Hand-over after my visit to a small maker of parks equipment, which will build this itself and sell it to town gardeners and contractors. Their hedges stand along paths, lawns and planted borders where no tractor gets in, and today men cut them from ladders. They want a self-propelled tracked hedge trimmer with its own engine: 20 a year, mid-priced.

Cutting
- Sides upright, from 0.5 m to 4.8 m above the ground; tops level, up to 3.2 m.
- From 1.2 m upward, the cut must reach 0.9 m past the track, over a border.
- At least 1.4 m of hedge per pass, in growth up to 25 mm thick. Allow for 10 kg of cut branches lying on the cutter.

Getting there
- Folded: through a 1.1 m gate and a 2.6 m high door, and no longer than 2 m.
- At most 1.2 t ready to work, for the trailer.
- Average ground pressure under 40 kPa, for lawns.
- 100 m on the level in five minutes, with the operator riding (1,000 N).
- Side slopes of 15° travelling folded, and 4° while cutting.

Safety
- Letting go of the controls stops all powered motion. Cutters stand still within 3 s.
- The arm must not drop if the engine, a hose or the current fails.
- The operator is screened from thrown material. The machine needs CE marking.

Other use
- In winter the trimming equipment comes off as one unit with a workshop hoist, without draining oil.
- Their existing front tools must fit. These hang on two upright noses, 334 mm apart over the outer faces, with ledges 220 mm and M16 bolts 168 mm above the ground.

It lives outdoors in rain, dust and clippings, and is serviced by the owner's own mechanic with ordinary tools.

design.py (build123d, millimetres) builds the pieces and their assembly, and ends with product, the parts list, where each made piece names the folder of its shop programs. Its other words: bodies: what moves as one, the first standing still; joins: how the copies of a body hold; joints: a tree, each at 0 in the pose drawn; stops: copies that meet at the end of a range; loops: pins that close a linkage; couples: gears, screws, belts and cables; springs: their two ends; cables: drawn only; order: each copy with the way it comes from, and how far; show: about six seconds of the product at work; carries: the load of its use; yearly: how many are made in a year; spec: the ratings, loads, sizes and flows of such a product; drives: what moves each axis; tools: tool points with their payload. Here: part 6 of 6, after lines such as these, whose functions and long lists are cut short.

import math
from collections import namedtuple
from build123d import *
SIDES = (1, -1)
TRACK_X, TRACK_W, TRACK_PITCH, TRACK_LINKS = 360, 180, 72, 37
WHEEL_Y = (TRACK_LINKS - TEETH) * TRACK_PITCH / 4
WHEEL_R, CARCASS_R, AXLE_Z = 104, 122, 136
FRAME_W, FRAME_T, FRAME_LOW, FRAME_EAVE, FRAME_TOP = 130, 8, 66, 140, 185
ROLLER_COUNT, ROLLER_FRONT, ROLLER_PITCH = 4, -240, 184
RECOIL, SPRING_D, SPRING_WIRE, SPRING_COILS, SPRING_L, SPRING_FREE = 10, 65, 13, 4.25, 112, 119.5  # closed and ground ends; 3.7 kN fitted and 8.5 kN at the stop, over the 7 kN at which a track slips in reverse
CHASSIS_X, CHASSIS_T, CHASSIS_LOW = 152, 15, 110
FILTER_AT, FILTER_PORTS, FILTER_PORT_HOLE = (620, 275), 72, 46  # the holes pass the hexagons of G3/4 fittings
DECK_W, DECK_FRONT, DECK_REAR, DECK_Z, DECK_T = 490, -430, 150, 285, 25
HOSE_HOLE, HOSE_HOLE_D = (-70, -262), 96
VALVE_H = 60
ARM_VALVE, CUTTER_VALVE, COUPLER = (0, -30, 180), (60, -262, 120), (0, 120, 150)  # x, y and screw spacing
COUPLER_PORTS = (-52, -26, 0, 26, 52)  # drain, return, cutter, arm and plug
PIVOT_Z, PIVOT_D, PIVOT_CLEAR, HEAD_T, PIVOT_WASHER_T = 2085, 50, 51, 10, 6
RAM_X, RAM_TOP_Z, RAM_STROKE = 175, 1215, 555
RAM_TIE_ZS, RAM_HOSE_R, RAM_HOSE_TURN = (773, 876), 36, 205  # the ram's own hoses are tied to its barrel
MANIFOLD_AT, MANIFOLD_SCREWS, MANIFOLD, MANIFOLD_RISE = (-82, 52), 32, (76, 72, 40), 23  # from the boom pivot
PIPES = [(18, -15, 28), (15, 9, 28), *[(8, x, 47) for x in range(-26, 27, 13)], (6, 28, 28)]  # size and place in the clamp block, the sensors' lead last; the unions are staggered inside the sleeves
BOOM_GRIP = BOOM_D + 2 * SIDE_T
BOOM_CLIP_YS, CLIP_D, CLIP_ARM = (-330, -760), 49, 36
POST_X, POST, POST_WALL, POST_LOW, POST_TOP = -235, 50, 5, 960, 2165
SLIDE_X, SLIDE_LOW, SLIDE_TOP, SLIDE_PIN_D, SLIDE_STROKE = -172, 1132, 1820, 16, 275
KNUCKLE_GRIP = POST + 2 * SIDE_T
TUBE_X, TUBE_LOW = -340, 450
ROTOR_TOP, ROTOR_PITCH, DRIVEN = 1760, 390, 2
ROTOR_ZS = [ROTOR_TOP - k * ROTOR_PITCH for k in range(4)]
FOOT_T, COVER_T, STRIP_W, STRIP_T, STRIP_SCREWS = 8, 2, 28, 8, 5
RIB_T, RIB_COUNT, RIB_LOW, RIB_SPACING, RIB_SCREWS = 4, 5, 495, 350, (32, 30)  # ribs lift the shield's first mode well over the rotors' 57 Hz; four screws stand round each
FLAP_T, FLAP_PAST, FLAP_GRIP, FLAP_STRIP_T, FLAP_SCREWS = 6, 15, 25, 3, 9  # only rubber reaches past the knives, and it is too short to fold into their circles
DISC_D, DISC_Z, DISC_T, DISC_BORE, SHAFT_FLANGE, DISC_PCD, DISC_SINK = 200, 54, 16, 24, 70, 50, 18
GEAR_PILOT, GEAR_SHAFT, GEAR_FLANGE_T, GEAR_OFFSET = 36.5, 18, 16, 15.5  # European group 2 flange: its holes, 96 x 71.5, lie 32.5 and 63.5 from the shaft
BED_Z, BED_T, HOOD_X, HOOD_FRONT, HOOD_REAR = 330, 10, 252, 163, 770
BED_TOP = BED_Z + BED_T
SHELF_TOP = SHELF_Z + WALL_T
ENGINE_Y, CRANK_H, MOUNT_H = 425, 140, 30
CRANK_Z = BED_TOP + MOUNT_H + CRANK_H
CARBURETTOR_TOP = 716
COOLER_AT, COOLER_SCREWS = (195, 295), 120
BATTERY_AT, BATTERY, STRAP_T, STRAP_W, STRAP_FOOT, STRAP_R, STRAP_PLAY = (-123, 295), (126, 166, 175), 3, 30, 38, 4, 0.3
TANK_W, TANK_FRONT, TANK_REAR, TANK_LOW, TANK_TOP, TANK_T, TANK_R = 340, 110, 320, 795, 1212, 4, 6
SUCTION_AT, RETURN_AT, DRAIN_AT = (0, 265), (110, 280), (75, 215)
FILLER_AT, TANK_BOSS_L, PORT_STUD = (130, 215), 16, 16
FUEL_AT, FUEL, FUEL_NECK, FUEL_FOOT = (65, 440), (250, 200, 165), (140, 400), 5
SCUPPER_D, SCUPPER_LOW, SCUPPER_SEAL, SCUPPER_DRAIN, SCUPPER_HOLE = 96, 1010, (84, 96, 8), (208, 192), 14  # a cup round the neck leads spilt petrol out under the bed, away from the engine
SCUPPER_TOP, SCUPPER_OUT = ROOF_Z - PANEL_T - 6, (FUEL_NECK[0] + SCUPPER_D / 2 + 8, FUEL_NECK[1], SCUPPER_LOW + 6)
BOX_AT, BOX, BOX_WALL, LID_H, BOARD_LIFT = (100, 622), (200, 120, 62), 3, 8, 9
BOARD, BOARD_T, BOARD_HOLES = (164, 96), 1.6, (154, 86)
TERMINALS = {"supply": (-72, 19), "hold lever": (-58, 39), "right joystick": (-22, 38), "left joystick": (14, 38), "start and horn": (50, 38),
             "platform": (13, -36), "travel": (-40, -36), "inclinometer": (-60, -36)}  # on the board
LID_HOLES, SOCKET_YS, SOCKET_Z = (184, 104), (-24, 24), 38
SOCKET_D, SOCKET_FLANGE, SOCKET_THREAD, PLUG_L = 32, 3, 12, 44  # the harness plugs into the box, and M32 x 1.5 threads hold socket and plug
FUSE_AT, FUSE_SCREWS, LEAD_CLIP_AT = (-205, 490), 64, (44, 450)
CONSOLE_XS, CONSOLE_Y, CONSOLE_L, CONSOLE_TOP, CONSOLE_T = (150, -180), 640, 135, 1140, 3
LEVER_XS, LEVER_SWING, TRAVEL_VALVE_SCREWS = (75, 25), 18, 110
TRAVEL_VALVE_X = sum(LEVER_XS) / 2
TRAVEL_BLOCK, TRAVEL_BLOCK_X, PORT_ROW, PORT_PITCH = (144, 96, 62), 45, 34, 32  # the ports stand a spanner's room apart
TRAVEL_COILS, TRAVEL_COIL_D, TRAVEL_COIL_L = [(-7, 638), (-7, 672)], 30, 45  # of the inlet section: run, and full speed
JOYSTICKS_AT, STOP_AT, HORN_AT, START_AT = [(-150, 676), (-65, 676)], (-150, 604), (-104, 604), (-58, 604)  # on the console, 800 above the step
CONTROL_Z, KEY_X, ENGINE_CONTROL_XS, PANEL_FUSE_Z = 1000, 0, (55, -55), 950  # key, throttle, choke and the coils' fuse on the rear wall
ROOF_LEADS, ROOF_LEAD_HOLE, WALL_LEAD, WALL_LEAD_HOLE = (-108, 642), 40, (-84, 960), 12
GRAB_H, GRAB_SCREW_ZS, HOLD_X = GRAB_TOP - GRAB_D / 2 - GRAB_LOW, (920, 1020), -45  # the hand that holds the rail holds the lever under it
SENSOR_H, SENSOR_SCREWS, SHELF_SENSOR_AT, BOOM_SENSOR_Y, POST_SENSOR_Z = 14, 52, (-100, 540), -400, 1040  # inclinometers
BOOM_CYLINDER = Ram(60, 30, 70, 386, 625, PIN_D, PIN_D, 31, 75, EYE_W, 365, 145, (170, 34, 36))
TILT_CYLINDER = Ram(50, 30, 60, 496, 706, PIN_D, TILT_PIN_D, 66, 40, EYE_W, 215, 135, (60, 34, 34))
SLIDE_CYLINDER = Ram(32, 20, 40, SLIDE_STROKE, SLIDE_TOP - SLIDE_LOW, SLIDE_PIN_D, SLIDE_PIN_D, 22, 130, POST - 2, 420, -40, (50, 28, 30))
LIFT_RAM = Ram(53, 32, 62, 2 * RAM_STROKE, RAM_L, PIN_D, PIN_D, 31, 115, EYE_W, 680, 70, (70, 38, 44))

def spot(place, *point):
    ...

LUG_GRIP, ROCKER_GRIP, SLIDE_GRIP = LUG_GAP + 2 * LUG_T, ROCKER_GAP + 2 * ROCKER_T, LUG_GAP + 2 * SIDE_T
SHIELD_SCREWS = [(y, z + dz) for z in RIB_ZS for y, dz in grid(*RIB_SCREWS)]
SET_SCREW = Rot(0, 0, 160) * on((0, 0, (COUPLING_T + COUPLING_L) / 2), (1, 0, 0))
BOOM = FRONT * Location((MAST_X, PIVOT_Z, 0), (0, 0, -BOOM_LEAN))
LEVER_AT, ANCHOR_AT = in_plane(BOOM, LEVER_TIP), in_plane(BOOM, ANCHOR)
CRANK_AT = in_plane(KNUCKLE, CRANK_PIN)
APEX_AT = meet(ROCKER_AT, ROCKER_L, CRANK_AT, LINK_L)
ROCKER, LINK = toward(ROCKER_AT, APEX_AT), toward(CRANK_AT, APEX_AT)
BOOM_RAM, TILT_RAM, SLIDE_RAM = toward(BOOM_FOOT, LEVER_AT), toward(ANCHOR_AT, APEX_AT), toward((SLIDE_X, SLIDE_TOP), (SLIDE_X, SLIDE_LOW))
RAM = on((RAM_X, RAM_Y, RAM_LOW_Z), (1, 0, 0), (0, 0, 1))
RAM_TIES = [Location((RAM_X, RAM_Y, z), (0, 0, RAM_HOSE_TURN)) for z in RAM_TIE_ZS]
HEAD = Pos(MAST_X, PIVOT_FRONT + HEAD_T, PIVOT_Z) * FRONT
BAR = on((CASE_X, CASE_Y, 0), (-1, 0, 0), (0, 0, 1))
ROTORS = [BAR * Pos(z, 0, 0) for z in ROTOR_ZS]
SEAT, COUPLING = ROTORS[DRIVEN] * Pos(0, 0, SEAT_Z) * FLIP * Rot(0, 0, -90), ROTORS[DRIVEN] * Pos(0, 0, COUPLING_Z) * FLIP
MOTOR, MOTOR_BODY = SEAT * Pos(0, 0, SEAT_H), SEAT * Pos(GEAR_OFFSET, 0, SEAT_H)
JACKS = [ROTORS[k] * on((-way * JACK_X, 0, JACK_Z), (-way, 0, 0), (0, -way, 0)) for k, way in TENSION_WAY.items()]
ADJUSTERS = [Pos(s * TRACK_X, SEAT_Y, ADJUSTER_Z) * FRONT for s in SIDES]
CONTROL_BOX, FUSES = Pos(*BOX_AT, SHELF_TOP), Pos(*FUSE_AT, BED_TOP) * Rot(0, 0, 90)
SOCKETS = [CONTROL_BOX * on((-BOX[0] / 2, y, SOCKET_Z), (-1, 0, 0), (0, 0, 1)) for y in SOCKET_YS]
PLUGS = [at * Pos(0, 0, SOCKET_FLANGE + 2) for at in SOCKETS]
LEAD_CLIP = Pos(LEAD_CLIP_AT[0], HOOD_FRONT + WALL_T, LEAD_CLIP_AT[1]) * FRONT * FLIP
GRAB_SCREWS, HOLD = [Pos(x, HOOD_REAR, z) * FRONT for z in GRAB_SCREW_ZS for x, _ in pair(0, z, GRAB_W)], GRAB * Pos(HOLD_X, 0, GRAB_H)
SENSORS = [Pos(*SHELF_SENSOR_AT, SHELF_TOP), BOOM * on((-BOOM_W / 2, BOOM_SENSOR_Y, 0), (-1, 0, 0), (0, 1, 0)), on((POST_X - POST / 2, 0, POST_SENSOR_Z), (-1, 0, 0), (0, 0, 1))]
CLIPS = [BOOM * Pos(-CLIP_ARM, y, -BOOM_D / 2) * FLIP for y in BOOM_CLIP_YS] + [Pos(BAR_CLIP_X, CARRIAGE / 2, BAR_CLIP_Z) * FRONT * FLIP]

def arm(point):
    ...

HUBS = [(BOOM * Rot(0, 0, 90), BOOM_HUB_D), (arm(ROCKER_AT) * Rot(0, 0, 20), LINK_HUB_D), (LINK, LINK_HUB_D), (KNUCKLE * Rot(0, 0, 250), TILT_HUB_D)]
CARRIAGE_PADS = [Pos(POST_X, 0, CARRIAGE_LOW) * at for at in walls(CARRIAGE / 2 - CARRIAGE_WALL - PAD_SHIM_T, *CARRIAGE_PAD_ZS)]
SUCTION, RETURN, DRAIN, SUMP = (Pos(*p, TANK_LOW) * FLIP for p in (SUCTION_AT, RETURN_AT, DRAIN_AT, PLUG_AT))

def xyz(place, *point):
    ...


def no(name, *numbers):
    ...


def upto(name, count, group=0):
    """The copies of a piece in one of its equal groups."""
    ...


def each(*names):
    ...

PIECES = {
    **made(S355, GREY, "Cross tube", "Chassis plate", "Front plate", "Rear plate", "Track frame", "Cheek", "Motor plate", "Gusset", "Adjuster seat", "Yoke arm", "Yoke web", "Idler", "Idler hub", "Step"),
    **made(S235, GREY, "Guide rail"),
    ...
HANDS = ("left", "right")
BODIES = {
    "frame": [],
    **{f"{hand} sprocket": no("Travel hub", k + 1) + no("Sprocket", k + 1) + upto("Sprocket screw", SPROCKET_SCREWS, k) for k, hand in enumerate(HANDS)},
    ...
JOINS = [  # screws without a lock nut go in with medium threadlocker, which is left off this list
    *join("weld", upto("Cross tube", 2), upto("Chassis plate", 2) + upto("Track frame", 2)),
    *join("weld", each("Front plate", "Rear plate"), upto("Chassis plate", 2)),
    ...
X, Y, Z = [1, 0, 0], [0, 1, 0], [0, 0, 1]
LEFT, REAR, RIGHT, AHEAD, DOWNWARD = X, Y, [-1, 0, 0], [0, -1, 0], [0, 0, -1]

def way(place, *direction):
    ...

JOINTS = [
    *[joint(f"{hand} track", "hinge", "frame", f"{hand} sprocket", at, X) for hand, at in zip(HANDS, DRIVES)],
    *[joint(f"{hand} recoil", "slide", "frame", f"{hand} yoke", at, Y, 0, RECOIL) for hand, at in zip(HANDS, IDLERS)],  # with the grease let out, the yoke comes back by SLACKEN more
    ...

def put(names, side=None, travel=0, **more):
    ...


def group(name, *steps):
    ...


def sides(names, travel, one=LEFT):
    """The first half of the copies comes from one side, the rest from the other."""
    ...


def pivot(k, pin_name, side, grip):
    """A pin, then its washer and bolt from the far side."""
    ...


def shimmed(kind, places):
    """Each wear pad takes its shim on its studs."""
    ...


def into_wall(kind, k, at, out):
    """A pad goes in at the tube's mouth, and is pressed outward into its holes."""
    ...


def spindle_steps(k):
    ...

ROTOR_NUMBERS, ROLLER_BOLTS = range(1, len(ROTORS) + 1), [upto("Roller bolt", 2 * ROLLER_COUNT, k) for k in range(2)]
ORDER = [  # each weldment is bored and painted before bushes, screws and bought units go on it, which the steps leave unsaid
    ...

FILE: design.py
    put(["@boom"], RIGHT, 400), put(each("Boom pin"), REAR, 240), put(each("Pivot dowel"), AHEAD, 15), put(each("Pivot washer"), AHEAD, 10), put(each("Pivot bolt"), AHEAD, 40),
    group("boom cylinder", put(each("Boom barrel", "Boom valve", "Boom rod", "Boom eye")), put(each("Rod guard"), AHEAD, 10), put(upto("Guard screw", 2), AHEAD, 15)),
    put(["@boom cylinder"], LEFT, 150), *pivot(2, "Lug pin-1", REAR, LUG_GRIP), *pivot(4, "Lever pin-1", REAR, BOOM_GRIP),

    # Post, carriage and tilt linkage
    *shimmed("Carriage", CARRIAGE_PADS),
    group("carriage", put(each("Carriage")), put(upto("Slide lug", 2), LEFT, 10), put(each("Clamp packer"), REAR, 10), *sides(upto("Clamp plate", 2), 10, AHEAD),
          *[into_wall("Carriage", k, at, 1 if k > 3 else -1) for k, at in enumerate(CARRIAGE_PADS)]),
    group("link", put(each("Link hub")), *sides(upto("Link", 2), 15, AHEAD), *sides(upto("Link boss", 2), 12, AHEAD), *sides(upto("Link bush", 2), 40, AHEAD), *sides(upto("Linkage bush", 2, 1), 22, AHEAD),
          put(no("Grease nipple", 3), way(LINK, 1, 0, 0), 10)),
    group("post", put(each("Post")), put(each("Post cap"), Z, 10), *sides(upto("Knuckle plate", 2), 10, AHEAD), put(each("Tilt hub"), AHEAD, 80), put(no("Pin stop", 5), AHEAD, 10), *sides(upto("Tilt bush", 2), 30, AHEAD),
          put(no("Grease nipple", 4), way(HUBS[3][0], 1, 0, 0), 10), put(no("Inclinometer", 3), RIGHT, 10), put(upto("Sensor screw", 2, 2), RIGHT, 12),
          put(["@carriage"], Z, 1010), put(each("Slide barrel", "Slide valve", "Slide rod", "Slide eye"), LEFT, 70),
          put(each("Lower slide pin", "Upper slide pin"), AHEAD, 80), put(upto("Slide pin washer", 2), REAR, 5), put(upto("Slide pin bolt", 2), REAR, 20),
          put(["@link"], [0.5, 0, 0.85], 250), *pivot(6, "Crank pin-1", AHEAD, KNUCKLE_GRIP)),
    put(each("Tilt barrel", "Tilt valve", "Tilt rod", "Tilt eye"), way(TILT_RAM, -1, -1, 0), 100), *pivot(3, "Lug pin-2", AHEAD, LUG_GRIP),
    put(["@post"], RIGHT, 200), *pivot(5, "Tilt pin-1", AHEAD, BOOM_GRIP),
    group("front rocker", put(each("Rocker")), put(no("Pin stop", 6, 7), AHEAD, 10)),
    *sides(["@front rocker", "Rocker-2"], 30, AHEAD), *pivot(7, "Rocker pin-1", AHEAD, ROCKER_GRIP), *pivot(8, "Apex pin-1", AHEAD, ROCKER_GRIP),

    # Knife bar
    *[step for k in range(len(ROTORS)) for step in spindle_steps(k)],
    group("cutter drive", put(each("Motor seat")), put(each("Cutter motor", "Cutter motor shaft"), LEFT, 45), put(upto("Motor screw", 4), LEFT, 35), put(each("Coupling hub"), RIGHT, 40),
          put(each("Set screw"), way(COUPLING * SET_SCREW, 0, 0, 1), 75), put(upto("Drive pin", 3), RIGHT, 15)),
    group("shield", put(each("Bar shield")), put(upto("Shield rib", RIB_COUNT), RIGHT, 100), put(each("Shield flap"), REAR, 10), put(each("Flap strip"), REAR, 10),
          put(upto("Flap screw", FLAP_SCREWS), REAR, 25), put(upto("Flap nut", FLAP_SCREWS), AHEAD, 15)),
    group("bar", put(each("Bar case")), put(each("Bar tube"), REAR, 10), put(upto("Clamp sleeve", 2), REAR, 75), put(each("Bar top"), Z, 10), put(each("Bar foot"), DOWNWARD, 10),
          put(upto("Cover post", 5), LEFT, 60), put(each("Seat plate"), LEFT, 10), put(upto("Jack lug", 3), RIGHT, 10), put(["@shield"], REAR, 70), put(upto("Shield screw", len(SHIELD_SCREWS)), RIGHT, 15),
          *[put([f"@spindle {n}"], RIGHT, 55) for n in ROTOR_NUMBERS], put(upto("Housing washer", 16), LEFT, 60), put(upto("Housing screw", 16), LEFT, 70),
          put(upto("Pulley", 4), LEFT, 60), put(upto("Pulley washer", 4), LEFT, 25), put(upto("Pulley nut", 4), LEFT, 25), put(upto("Drive bush", 3), LEFT, 25),
          put(upto("Belt", 3), in_place="wound"),  # endless belts, slipped on with the housings slid toward the motor
          *[step for k, at in enumerate(JACKS) for step in (put(no("Jack nut", k + 1), way(at, 0, 0, 1), 10), put(no("Jack screw", k + 1), way(at, 0, 0, 1), 95))],
          *[put([f"@disc {n}"], RIGHT, 40) for n in (2, 4, 1, 3)], put(upto("Disc screw", 16), RIGHT, 20),
          put(each("Edge strip"), AHEAD, 10), put(upto("Strip washer", STRIP_SCREWS), AHEAD, 5), put(upto("Strip screw", STRIP_SCREWS), AHEAD, 30), put(upto("Strip nut", STRIP_SCREWS), path=[[0, 13, 0], [50, 0, 0]]),
          put(each("Belt cover", "Lower belt cover"), LEFT, 30), put(upto("Cover screw", 5), LEFT, 20),
          put(["@cutter drive"], LEFT, 30), put(upto("Seat screw", 4), LEFT, 45), put(no("Hose clip", 3), REAR, 10), put(no("Clip screw", 3), REAR, 12)),
    put(["@bar"], RIGHT, 220), put(each("Clamp shim"), DOWNWARD, 125), put(upto("Clamp bolt", 2), AHEAD, 115), put(upto("Clamp nut", 2), REAR, 25),
]

def cable(d, finish, *stations):
    return {"d": d, "finish": finish, "through": [s for part in stations for s in part]}


def free(body, *points):
    return [[body, list(p)] for p in points]


def laid(d, finish, *corners):
    """A hose or lead on the frame: straight runs between corners, joined by bends of a little over three diameters' radius."""
    points = [Vector(c) for c in corners]
    ways = [(b - a).normalized() for a, b in zip(points, points[1:])]
    stations = [(points[0], ways[0])]
    for p, a, b in zip(points[1:], ways, ways[1:]):
        back = 3.1 * d * math.tan(math.radians(a.get_angle(b)) / 2)
        stations += [(p - a * back, a), (p + b * back, b)]
    return cable(d, finish, [["frame", [round(v, 1) for v in p], [round(v, 3) for v in heading]] for p, heading in (*stations, (points[-1], ways[-1]))])


def twin(offset, *stations):
    """Two cylinder hoses side by side, one for each way."""
    return [cable(10, HOSE, [[body, [v + s * o for v, o in zip(at, offset)], *heading] for part in stations for body, at, *heading in part]) for s in SIDES]

def clipped(body, k, side):
    return [[body, xyz(CLIPS[k], CLIP_ARM, 0, CLIP_D / 2 + 2), way(CLIPS[k], 0, side, 0)]]


def valve_port(body, place, c, *at):
    return free(body, xyz(place * Rot(c.turn, 0, 0), *at))


def slung(d, a, b, level, *end):
    """A hose that hangs in a U under the deck, from one valve to another or on to the point given."""
    return laid(d, HOSE, (*a, UNDER), (*a, level), (*b, level), end or (*b, UNDER))


def to_the_arm(d, a, riser, level):
    return slung(d, a, riser, level, *[(v + hole) / 2 for v, hole in zip(riser, HOSE_HOLE)], DECK_Z + 5)


def from_lever_valve(d, port, level, notch, *corners):
    """A hose that leaves the lever valve downward, runs forward at its own level and drops through the shelf's notch."""
    return laid(d, HOSE, (*port, TRAVEL_UNDER), (*port, level), (notch[0], port[1], level), (*notch, level), *corners)


def to_travel_motor(port, level, notch, across, drop, side, dy):
    return from_lever_valve(14, port, level, notch, (*notch, across), (drop, notch[1], across), (drop, notch[1], AXLE_Z), (drop, WHEEL_Y + dy, AXLE_Z), (side * MOTOR_PORT_X, WHEEL_Y + dy, AXLE_Z))


def to_board(d, terminal, socket, dy, dz, turn_x, *corners):
    """A lead that comes to its plug's height at the last corner and turns toward it at turn_x, and its cores from the socket on to the board."""
    y, z = BOX_AT[1] + SOCKET_YS[socket] + dy, SHELF_TOP + SOCKET_Z + dz
    end = xyz(CONTROL_BOX, *TERMINALS[terminal], BOARD_LIFT + BOARD_T + SOCKET_H)
    return [laid(d, LEAD, *corners[:-1], (*corners[-1], z), (turn_x, y, z), (spot(PLUGS[socket], 0, 0, PLUG_L).X, y, z)),
            laid(d, LEAD, (spot(SOCKETS[socket], 0, 0, -SOCKET_THREAD).X, y, z), (*end[:2], end[2] + 3.4 * d), end)]


def from_console(at, dx, dy, level, rear):
    """The corners of a lead that leaves a console unit, drops through the deck's grommet and runs to the rear at its own level."""
    x, y = ROOF_LEADS[0] + dx, ROOF_LEADS[1] + dy
    return [(*at, CONSOLE_BACK), (*at, CONSOLE_BACK - 18), (x, y, CONSOLE_BACK - 18), (x, y, level), (x, rear, level)]


def over_the_head(d, x, y, arch):
    """A line that runs straight through the clamp block, then arches high over the mast to clear the raised boom."""
    through = [["mast", xyz(HEAD, MANIFOLD_AT[0] + x, MANIFOLD_AT[1] + y, HEAD_T + z), REAR] for z in (PIPE_END, 0)]
    rise = 0.8 * (y - PIPES[0][2])
    return cable(d, "chrome" if d > PIPES[-1][0] else LEAD, through, free("mast", (arch - 38, -120, 2180 + rise), (arch, -52, 2199 + rise), (arch + 4, 20, 2198 + rise), (arch + 10, 75, 2182 + rise)))


HOSE, SLEEVED, LEAD, LIVE = "black rubber", "#26262c rubber", "black plastic", "red plastic"
PORT_Z, PORT_Y, UNDER, SOCKET_H = DECK_Z - 34, COUPLER[1] + 36, DECK_Z - VALVE_H, 12
DRAIN_PORT, RETURN_PORT, CUTTER_PORT, ARM_PORT, PLUG = COUPLER_PORTS
PUMP_Z = CRANK_Z + GEAR_OFFSET
PANEL_BACK, POLE_Z, FUSE_TOP, TANK_MOUTH = HOOD_REAR - 46, BED_TOP + BATTERY[2] + 14, BED_TOP + 34, TANK_LOW - TANK_BOSS_L - 28
CONSOLE_BACK, TRAVEL_UNDER = CONSOLE_TOP - 46, CONSOLE_TOP - CONSOLE_T - TRAVEL_BLOCK[2]
COIL_ENDS = [(*at, TRAVEL_UNDER - TRAVEL_COIL_L) for at in TRAVEL_COILS]
INLET, CARRY_OVER, OUTLET = ((TRAVEL_VALVE_X + k * PORT_PITCH, CONSOLE_Y - PORT_ROW) for k in (-1, 0, 1))
PLUS, MINUS = (BATTERY_AT[0], BATTERY_AT[1] + 62), (BATTERY_AT[0], BATTERY_AT[1] - 62)
FILTER_IN, FILTER_OUT = (FILTER_AT[0] + s * FILTER_PORTS / 2 for s in (-1, 1))
MOTOR_PORT_X, COOLER_FACE = TRACK_X - FRAME_W / 2 - 103, COOLER_AT[0] - 8
FAN = (COOLER_FACE - 20, COOLER_AT[1], BED_TOP + 250)
LEAD_HELD = xyz(LEAD_CLIP, 12, 0, 5)[:2]
HEAD_LOOP = free("mast", (148, 75, 2186), (235, 125, 2192), (310, 170, 2170), (345, 200, 2090)) + free("boom", (315, 180, 2000), (225, 125, 1965))
TILT_LOOP = free("boom", (100, 64, 780), (45, 80, 650)) + free("post", (-70, 78, 585), (-175, 74, 680), (-190, 74, 850))
MAST_BRANCH, PIPE_END = (385, -625, 1805), MANIFOLD[2] + 16
SLEEVE_END, GAP_X, GAP_Z = xyz(CLIPS[2], CLIP_ARM, -45, CLIP_D / 2 + 2), (TUBE_X + POST_X) / 2, 1690
BAR_DROP = [["bar", [GAP_X, -62, GAP_Z], AHEAD], ["bar", [GAP_X - 5, -150, 1580], DOWNWARD], ["bar", [-298, -140, 1340]], ["bar", xyz(MOTOR_BODY, 0, 170, 52), DOWNWARD]]

# Oil. Tank > strainer > tandem pump, at 3600 rpm; the oil comes back through diffusers, behind the baffle.
#   12 cm3, 39 L/min, with its own 170 bar relief > coupler > cutter valve > motor > cutter valve; its return joins the arm valve's > coupler > filter > cooler > tank. The motor's drain has its own line to the tank.
#   With its coil off the cutter valve unloads the pump and blocks both motor lines: the motor pumps over its 150 bar relief, and 23 N m stop the rotors, 0.12 kg m2, in 2 s.
#   6 cm3, 19 L/min > lever valve > two hoses to each travel motor; carry-over > coupler > arm valve > two hoses to each of the four cylinders.
#   The lever valve's inlet section leads the oil past both spools until its run coil is on, and the brakes stay on; until its speed coil is on too it gives them 6 L/min, 0.14 m/s in place of 0.46.
#   The lift section meters 10 L/min into the ram's base and 2 L/min into its annuli, against the overcentre valve: 75 and 145 mm/s up, 85 and 100 mm/s down, with 11 L/min at most coming back.
# Electrics. One rail: 12 V from the 30 Ah battery, charged by the engine's 26 A alternator; the starter takes 150 A on its own 25 mm2 leads. The board makes 5 V, 0.1 A, for its controller and the sensors.
#   Battery plus > 30 A fuse > key switch > 15 A fuse on the rear wall > stop button (first contact) > board J1, 9.5 A at most: the stop button cuts every coil, and the valves centre by their springs.
#   Every lead to the board ends in one of two 23-pole harness plugs on the control box; from their sockets the cores run on to the board.
#   Key switch and the stop button's second contact > engine loom: starter solenoid, ignition, oil pressure switch and alternator. Throttle and choke have Bowden cables.
#   Board J4 > hold lever > master relay > eleven high-side MOSFETs, each with a resettable fuse. Nothing moves unless the lever is held, travel included, and one that is closed at switch-on counts only once it has been let go.
#   Joysticks (lift, boom, tilt and bar slide, two ways each) > board J2 and J3 > controller inputs. Start button > board J7: pressed while the lever is held, it runs the knives until the lever is let go.
#   High-side switches > board J5 > 16-core lead > coupler's plug > arm valve coils, 1.5 A each, four at a time at most, and the cutter coil, 1.5 A; board J9 > the lever valve's run and speed coils, 1 A each.
#   Every coil returns to minus, so a core that chafes to the frame starts nothing and only trips its fuse. The controller reads the relay's output and counts the live coil outputs: if either is not as ordered, it drops the relay and all switches.
#   Inclinometers on boom and post, and the slide cylinder's switch > lead in the hose sleeves > the same plug and 16-core lead > board J5. Inclinometer on the shelf > board J8.
#   From these the controller keeps the bar off the machine: until the boom stands at 60 degrees the tilt stays under twice its angle plus 5, and the tilt passes 195 only with the slide out; boom and slide stop at the same limits on their way back.
#   At full lift the machine would tip at a lean of about 20 degrees with the boom out by 20, of 12 at full reach, and of 9.8 with the cutter flat and slid out as well. So with the boom past 20 degrees, or a lean past 5, it only creeps;
#   with both, the controller stops travel until the boom is back in. Past 5 degrees of lean it also sounds the horn (board J7) and refuses lift, boom outward, laying the cutter flat and sliding it out.
#   Battery plus > 10 A fuse > the cooler's thermostat and fan, 5 A > battery minus. The travel brakes come off by oil pressure.
CABLES = [
    # Up the mast, over the boom and on to the knife bar. A sleeve that holds several hoses is drawn as one; it is woven nylon, rated to contain a burst at 200 bar
    # The mast's bundle is 3.5 m long, and its ends are 3 m apart at full lift
    cable(52, SLEEVED, [["frame", [HOSE_HOLE[0] - 10, HOSE_HOLE[1] + 8, DECK_Z], [0.3, -0.3, 0.9]]], free("frame", (160, -520, 535), (335, -635, 725), (385, -635, 880)),
          free("ram stage", (335, -570, 1085), (110, -505, 1155), (-75, -415, 1155), (-140, -270, 1275)),
          free("mast", (5, -180, 1400), (130, -235, 1440), (425, -615, 1590), MAST_BRANCH, (135, -335, 2010)), [["mast", xyz(HEAD, MANIFOLD_AT[0], MANIFOLD_AT[1] + 32, HEAD_T + PIPE_END), [0, 0.85, 0.5]]]),
    *[over_the_head(*pipe, arch) for pipe, arch in zip(PIPES, (128, 147, 118, 127, 136, 145, 154, 160))],
    cable(48, SLEEVED, HEAD_LOOP, free("boom", (135, 78, 1880)), clipped("boom", 0, 1), clipped("boom", 1, 1), free("boom", (92, 72, 1130), (111, 64, 1040), (112, 58, 920)),
          TILT_LOOP, free("post", (-225, 70, 1130)), free("bar", (-275, 76, 1350)), clipped("bar", 2, -1), [["bar", SLEEVE_END, Z]]),
    *[cable(d, HOSE, [["bar", [SLEEVE_END[0] + dx, SLEEVE_END[1] + dy, SLEEVE_END[2]], Z], ["bar", [GAP_X + dx / 2, -15, GAP_Z + dz], AHEAD], ["bar", [GAP_X + dx, -66, GAP_Z + dy], AHEAD]])
      for d, dx, dy, dz in ((24, 0, 11, 14), (20, -5, -11, -9), (12, 12, -8, -22))],  # bare where they pass between tube and carriage
    cable(46, SLEEVED, BAR_DROP),
    *[cable(d, HOSE, [["bar", xyz(MOTOR_BODY, s * 11, 190, 52), DOWNWARD], ["bar", xyz(MOTOR_BODY, s * 13, 58, 52), DOWNWARD]]) for d, s in zip((24, 20), SIDES)],
    cable(12, HOSE, [["bar", xyz(MOTOR_BODY, 0, 190, 66), DOWNWARD]], free("bar", xyz(MOTOR_BODY, 0, 90, 108)), [["bar", xyz(MOTOR_BODY, 0, 10, 90), DOWNWARD]]),
    *twin((6, 0, 0), free("mast", MAST_BRANCH, (390, -545, 1890), (360, -390, 1930)), free("boom barrel", (335, -195, 1865), (290, -65, 1770)), valve_port("boom barrel", BOOM_RAM, BOOM_CYLINDER, 450, 62, 10)),
    *twin((2.1, -4.5, 0), [["frame", [-52, -232, DECK_Z], Z]], free("frame", (-35, -232, 390), (45, -238, 560), (110, -235, 640)), [["frame", xyz(at, RAM_HOSE_R, 0, 0), Z] for at in RAM_TIES],
          free("frame", (140, -240, 1050), (160, -268, 1140), (208, -248, 1130)), valve_port("frame", RAM, LIFT_RAM, 715, 55, 0)),  # the lift ram's hoses stay below with its barrel
    *twin((0, 0, 6), free("boom", (120, 66, 1815), (40, 85, 1790)), free("tilt barrel", (-60, 65, 1770), (-112, -5, 1745), (-118, -62, 1705)), valve_port("tilt barrel", TILT_RAM, TILT_CYLINDER, 215, 64, 0)),
    *twin((-2, 0, 6), free("bar", (-260, 74, 1270), (-195, 100, 1345), (-122, 78, 1395)), valve_port("bar", SLIDE_RAM, SLIDE_CYLINDER, 420, 48, 0)),
    # Sensor leads that leave the sleeves
    cable(4, LEAD, free("boom", *[xyz(BOOM, x, BOOM_SENSOR_Y + y, z) for x, y, z in ((-10, -70, -64), (-45, -25, -58))]), [["boom", xyz(SENSORS[1], 0, 14, 8), AHEAD]]),
    cable(4, LEAD, free("post", (-212, 70, 1080), (-250, 58, 1050)), [["post", xyz(SENSORS[2], 0, 14, 8), AHEAD]]),
    cable(4, LEAD, free("bar", (-255, 74, 1255), (-200, 80, 1290), (SLIDE_X + 4, 55, 1335)), [["bar", [SLIDE_X, SLIDE_CYLINDER.tube / 2, 1345], AHEAD]]),
    # Under the deck
    laid(6, LEAD, (PLUG - 10, COUPLER[1], UNDER), (PLUG - 10, COUPLER[1], 204), (-122, 60, 204), (-122, -256, 204), (-88, -258, DECK_Z + 5)),
    slung(20, (CUTTER_PORT, COUPLER[1]), (52, -228), 156),
    slung(22, (RETURN_PORT, COUPLER[1]), (24, -228), 152),
    slung(16, (ARM_PORT, COUPLER[1]), (82, -10), 172),
    slung(16, (82, -50), (100, -228), 172),
    to_the_arm(20, (90, -262), (-46, -256), 160),
    to_the_arm(22, (90, -290), (-62, -292), 155),
    to_the_arm(12, (DRAIN_PORT, COUPLER[1]), (-100, -274), 166),
    *[to_the_arm(10, (-75 + 26 * k, y), (-110 + 13 * k, riser), level) for k in range(4) for y, riser, level in ((-54, -226, 193), (-18, -246, 181))],
    laid(8, LEAD, (PLUG, COUPLER[1], UNDER), (PLUG, COUPLER[1], 198), (63, 35, 198), (63, 35, UNDER + 11)),
    laid(5, LEAD, (PLUG + 10, COUPLER[1], UNDER), (PLUG + 10, COUPLER[1], 208), (124, 60, 208), (124, -340, 208), (CUTTER_VALVE[0], -340, 208), (CUTTER_VALVE[0], -340, UNDER + 11)),
    # Under the hood
    laid(42, HOSE, (*SUCTION_AT, TANK_MOUTH), (*SUCTION_AT, PUMP_Z + 60)),
    laid(20, HOSE, (CUTTER_PORT, 295, PUMP_Z - 60), (CUTTER_PORT, 295, PORT_Z), (CUTTER_PORT, PORT_Y, PORT_Z)),
    from_lever_valve(16, INLET, 1012, (-149, 332), (-149, 332, 665), (-105, 205, 665), (108, 198, 665), (108, 230, 395), (0, 230, 395), (0, 230, PUMP_Z - 60)),
    from_lever_valve(16, CARRY_OVER, 990, (-127, 332), (-127, 332, 742), (100, 318, 742), (100, 318, PORT_Z), (ARM_PORT, 230, PORT_Z), (ARM_PORT, PORT_Y, PORT_Z)),
    from_lever_valve(16, OUTLET, 968, (-105, 332), (-105, 332, 768), (215, 332, 768), (215, 332, BED_TOP + 320)),
    to_travel_motor((LEVER_XS[0], CONSOLE_Y), 948, (-171, 372), 720, 118, 1, -12),
    to_travel_motor((LEVER_XS[0], CONSOLE_Y + PORT_ROW), 948, (-193, 372), 700, 100, 1, 12),
    to_travel_motor((LEVER_XS[1], CONSOLE_Y), 968, (-171, 352), 720, 84, -1, 12),
    to_travel_motor((LEVER_XS[1], CONSOLE_Y + PORT_ROW), 968, (-193, 352), 700, 66, -1, -12),
    laid(22, HOSE, (RETURN_PORT, PORT_Y, PORT_Z), (RETURN_PORT, 300, PORT_Z), (RETURN_PORT, FILTER_IN, FILTER_AT[1]), (CHASSIS_X + CHASSIS_T, FILTER_IN, FILTER_AT[1])),
    laid(22, HOSE, (CHASSIS_X + CHASSIS_T, FILTER_OUT, FILTER_AT[1]), (40, FILTER_OUT, FILTER_AT[1]), (40, 570, 215), (44, 290, 215), (44, 290, 400), (COOLER_FACE, 290, 400)),
    laid(22, HOSE, (COOLER_FACE, RETURN_AT[1], 625), (*RETURN_AT, 625), (*RETURN_AT, TANK_MOUTH)),
    laid(12, HOSE, (DRAIN_PORT, PORT_Y, PORT_Z), (DRAIN_PORT, 200, PORT_Z), (-30, 215, 300), (40, 232, 320), (66, 255, 420), (70, 245, 680), (*DRAIN_AT, 715), (*DRAIN_AT, TANK_MOUTH)),
    laid(8, HOSE, (FUEL_AT[0] - FUEL[0] / 2, 415, 865), (-104, 415, 865), (-104, 415, 770), (-30, 430, 700), (-30, 480, 700)),
    laid(8, HOSE, SCUPPER_OUT, (SCUPPER_DRAIN[0] + 15, SCUPPER_OUT[1], 1012), (SCUPPER_DRAIN[0] + 10, 300, 960), (*SCUPPER_DRAIN, 900), (*SCUPPER_DRAIN, BED_Z - 30)),
    laid(9, LIVE, (*PLUS, POLE_Z), (*PLUS, CRANK_Z + 100), (-105, ENGINE_Y - 20, CRANK_Z + 100)),
    laid(9, LEAD, (*MINUS, POLE_Z), (*MINUS, 562), (-88, 320, 562), (-88, ENGINE_Y, 562)),
    laid(5, LIVE, (*PLUS, POLE_Z), (*PLUS, 550), (-185, 420, 545), (FUSE_AT[0] + 8, FUSE_AT[1], 440), (FUSE_AT[0] + 8, FUSE_AT[1], FUSE_TOP)),
    laid(5, LIVE, (FUSE_AT[0] - 8, FUSE_AT[1] + 12, FUSE_TOP), (FUSE_AT[0] - 8, FUSE_AT[1] + 12, 480), (-196, 420, 620), (-196, 420, 905), (-196, 690, 915), (KEY_X + 6, 690, 925), (KEY_X + 6, 690, CONTROL_Z - 4),
         (KEY_X + 6, PANEL_BACK, CONTROL_Z - 4)),
    laid(5, LIVE, (KEY_X, PANEL_BACK, CONTROL_Z - 7), (KEY_X, 706, CONTROL_Z - 7), (KEY_X, 706, PANEL_FUSE_Z + 4), (KEY_X, PANEL_BACK, PANEL_FUSE_Z + 4)),
    laid(4, LIVE, (FUSE_AT[0] - 8, FUSE_AT[1] - 12, FUSE_TOP), (FUSE_AT[0] - 8, FUSE_AT[1] - 12, 480), (-175, 388, 650), (150, 388, 650), (FAN[0], FAN[1] + 10, 625), (FAN[0], FAN[1] + 10, FAN[2] - 1)),
    laid(4, LEAD, (*MINUS, POLE_Z), (*MINUS, 600), (-60, 192, 590), (150, 186, 590), (FAN[0], FAN[1] - 40, 612), (FAN[0], FAN[1] - 40, FAN[2] - 11)),
    laid(5, LIVE, *from_console((STOP_AT[0] + 4, STOP_AT[1] - 5), 1, -11, CONTROL_Z - 1, 688), (KEY_X - 30, 688, CONTROL_Z - 1), (KEY_X - 30, 688, PANEL_FUSE_Z - 3), (KEY_X - 5, 704, PANEL_FUSE_Z - 3),
         (KEY_X - 5, PANEL_BACK, PANEL_FUSE_Z - 3)),
    laid(4, LEAD, *from_console(STOP_AT, -6, -6, CONTROL_Z + 5, 688), (KEY_X - 5, 688, CONTROL_Z + 5), (KEY_X - 5, PANEL_BACK, CONTROL_Z + 5)),
    laid(7, LEAD, (KEY_X + 4, PANEL_BACK, CONTROL_Z + 4), (KEY_X + 4, 700, CONTROL_Z + 4), (KEY_X - 28, 700, 1031), (-136, 700, 1031), (-136, 600, 1030), (-116, 420, 1030), (-116, 420, 680), (-60, 398, 670), (-60, 398, 600), (-60, ENGINE_Y, 600)),
    *[laid(5, LEAD, (x, PANEL_BACK, CONTROL_Z), (x, 702, CONTROL_Z - 2), (x, 702, 945), (x, 742, 900), (x, 742, 790), (x, 604, 790), (x, 604, CARBURETTOR_TOP)) for x in ENGINE_CONTROL_XS],
    laid(4, LEAD, (*HORN_AT, CONSOLE_BACK), (*HORN_AT, CONSOLE_BACK - 16), (START_AT[0] - 5, START_AT[1] - 3, CONSOLE_BACK - 16), (START_AT[0] - 5, START_AT[1] - 3, CONSOLE_BACK)),
    *[lead for terminal, at, dx, dy, level, rear, gy, gz in (
        ("supply", (STOP_AT[0] - 4, STOP_AT[1] + 5), -11, 1, 1012, 698, -6, 3), ("right joystick", JOYSTICKS_AT[0], -5, 9, 1022, 712, -6, -3),
        ("left joystick", JOYSTICKS_AT[1], 6, 8, 1022, 712, 0, 3), ("start and horn", (START_AT[0] + 3, START_AT[1] + 3), 12, -3, 1014, 698, 0, -3))
      for lead in to_board(4.5, terminal, 1, gy, gz, ROOF_LEADS[0] + dx, *from_console(at, dx, dy, level, rear), (ROOF_LEADS[0] + dx, rear))],
    *to_board(4.5, "hold lever", 1, 6, -3, WALL_LEAD[0], xyz(HOLD, -14, 0, -26), xyz(HOLD, WALL_LEAD[0] - HOLD_X, 0, -32), (WALL_LEAD[0], 792, 1100), (WALL_LEAD[0], 792, WALL_LEAD[1]),
              (WALL_LEAD[0], 735, WALL_LEAD[1]), (WALL_LEAD[0], 735)),
    laid(4, LEAD, COIL_ENDS[0], (*TRAVEL_COILS[0], 1016), (TRAVEL_COILS[1][0], TRAVEL_COILS[1][1] - 5, 1016), (TRAVEL_COILS[1][0], TRAVEL_COILS[1][1] - 5, COIL_ENDS[1][2])),
    *to_board(4.5, "travel", 1, 6, 3, -72, COIL_ENDS[1], (*TRAVEL_COILS[1], 1000), (-72, 657, 996), (-72, 657, 930), (-72, 690, 900), (-72, 690)),
    *to_board(4, "inclinometer", 0, -5, -4, SHELF_SENSOR_AT[0], xyz(SENSORS[0], 0, 0, SENSOR_H), SHELF_SENSOR_AT),
    *to_board(8, "platform", 0, -1, 5, -138, (PLUG, PORT_Y, PORT_Z), (PLUG, 222, PORT_Z), (PLUG, 222, 362), (*LEAD_HELD, 405), (*LEAD_HELD, 612), (-60, 190, 625), (-138, 300, 625), (-138, 410, 640), (-138, 410)),
    *to_board(4, "supply", 0, 6, -1, -160, (*MINUS, POLE_Z), (*MINUS, 580), (-160, 415, 610), (-160, 415)),
]

product = {
    "name": "Self-propelled tracked hedge trimmer",
    "yearly": 20,
    "pieces": PIECES,
    "bodies": BODIES,
    "joins": JOINS,
    "joints": JOINTS,
    "stops": [
        *[{"joint": f"{hand} recoil", "at": at, "between": [other, f"Adjuster seat-{k + 1}"]} for k, hand in enumerate(HANDS) for at, other in ((0, f"Adjuster nut-{2 * k + 2}"), (RECOIL, f"Grease cylinder-{k + 1}"))],
        {"joint": "step", "at": 0, "between": each("Step", "Chassis plate")},
        *[{"joint": "lift first stage", "at": at, "between": each("Ram stage", "Ram barrel")} for at in (0, RAM_STROKE)],
        *[{"joint": "lift second stage", "at": at, "between": each("Ram rod", "Ram stage")} for at in (0, RAM_STROKE)],
        *[{"joint": "bar slide", "at": at, "between": each("Slide rod", "Slide barrel")} for at in (0, SLIDE_STROKE)],
    ],
    "loops": [
        {"between": ["boom rod", "boom"], "at": xyz(arm(LEVER_AT), 0, 0, 0), "axis": Y},
        {"between": ["link", "post"], "at": xyz(arm(CRANK_AT), 0, 0, 0), "axis": Y},
        {"between": ["tilt rod", "rocker"], "at": xyz(arm(APEX_AT), 0, 0, 0), "axis": Y},
    ],
    "couples": [
        *[{"follows": f"{hand} idler", "drive": f"{hand} track", "between": [f"Idler-{k + 1}", f"Sprocket-{k + 1}"], "belt": f"Track-{k + 1}"} for k, hand in enumerate(HANDS)],
        *[{"follows": f"roller {n}", "drive": f"{hand} track", "between": [f"Roller-{n}", f"Sprocket-{k + 1}"], "belt": f"Track-{k + 1}"}
          for k, hand in enumerate(HANDS) for n in range(k * ROLLER_COUNT + 1, (k + 1) * ROLLER_COUNT + 1)],
        *[{"follows": f"rotor {a}", "drive": f"rotor {b}", "between": no("Pulley", a, b), "belt": f"Belt-{min(a, b)}"} for a, b in ((2, 3), (1, 2), (4, 3))],
    ],
    "springs": [{"copy": f"Recoil spring-{k + 1}", "from": ["frame", xyz(at, 0, 0, 0)], "to": [f"{hand} yoke", xyz(at, 0, 0, SPRING_L)]}
                for k, (hand, at) in enumerate(zip(HANDS, ADJUSTERS))],
    "drives": [  # a cylinder's brake is its holding valve, and the two lift stages are one ram on one valve section
        *[{"joint": f"{hand} track", "by": [f"Travel motor-{k + 1}", f"Travel hub-{k + 1}"], "rated": 600, "peak": 685, "speed": 230, "brake": True} for k, hand in enumerate(HANDS)],
        {"joint": "lift first stage", "by": each("Ram barrel", "Ram stage"), "rated": 27000, "peak": 33000, "speed": 75, "brake": True},
        {"joint": "lift second stage", "by": each("Ram stage", "Ram rod"), "rated": 14000, "peak": 17000, "speed": 145, "brake": True},
        {"joint": "boom", "by": each("Boom barrel", "Boom rod"), "rated": 3000, "peak": 3600, "speed": 8, "brake": True},
        {"joint": "tilt", "by": each("Tilt barrel", "Tilt rod"), "rated": 1900, "peak": 2300, "speed": 15, "brake": True},
        {"joint": "bar slide", "by": each("Slide barrel", "Slide rod"), "rated": 7000, "peak": 8500, "speed": 100, "brake": True},
        {"joint": f"rotor {DRIVEN + 1}", "by": each("Cutter motor", "Cutter motor shaft"), "rated": 21, "peak": 23, "speed": 20400, "brake": True},  # at 135 and 150 bar; the blocked return brakes it
    ],
    "tools": [{"on": "Bar case-1", "at": xyz(BAR, sum(ROTOR_ZS) / len(ROTOR_ZS), 0, DISC_Z + DISC_T), "payload_kg": 10}],  # cut branches lie on the bar
    "carries": [{"on": ["Step-1"], "newtons": 1000}],  # the operator
    "cables": CABLES,
    "order": ORDER,
    "show": [
        {"move": {"boom": 30, "tilt": 30, "rotor 3": 1080, "left lever": 10, "right lever": 10}, "seconds": 1},
        {"move": {"lift first stage": RAM_STROKE, "left track": 180, "right track": 180, "rotor 3": 2880}, "seconds": 1.2, "steady": True},
        {"move": {"lift second stage": RAM_STROKE, "bar slide": SLIDE_STROKE, "left track": 360, "right track": 360, "rotor 3": 4680}, "seconds": 1.2, "steady": True},
        {"move": {"boom": 100, "tilt": 190, "bar slide": 0, "rotor 3": 7560}, "seconds": 2},
        {"move": {"left track": 540, "right track": 540, "rotor 3": 9360}, "seconds": 1.2, "steady": True},
    ],
    "spec": {
        "grams": 1050000,
        "volts": 12,
        "flows": [{"of": "hydraulic oil", "bar": 0.1, "in": xyz(at, 0, 0, TANK_BOSS_L + 25), "out": xyz(SUCTION, 0, 0, TANK_BOSS_L + 25), "bore": bore} for at, bore in ((RETURN, 16), (DRAIN, 6))],  # through the tank
    },
}
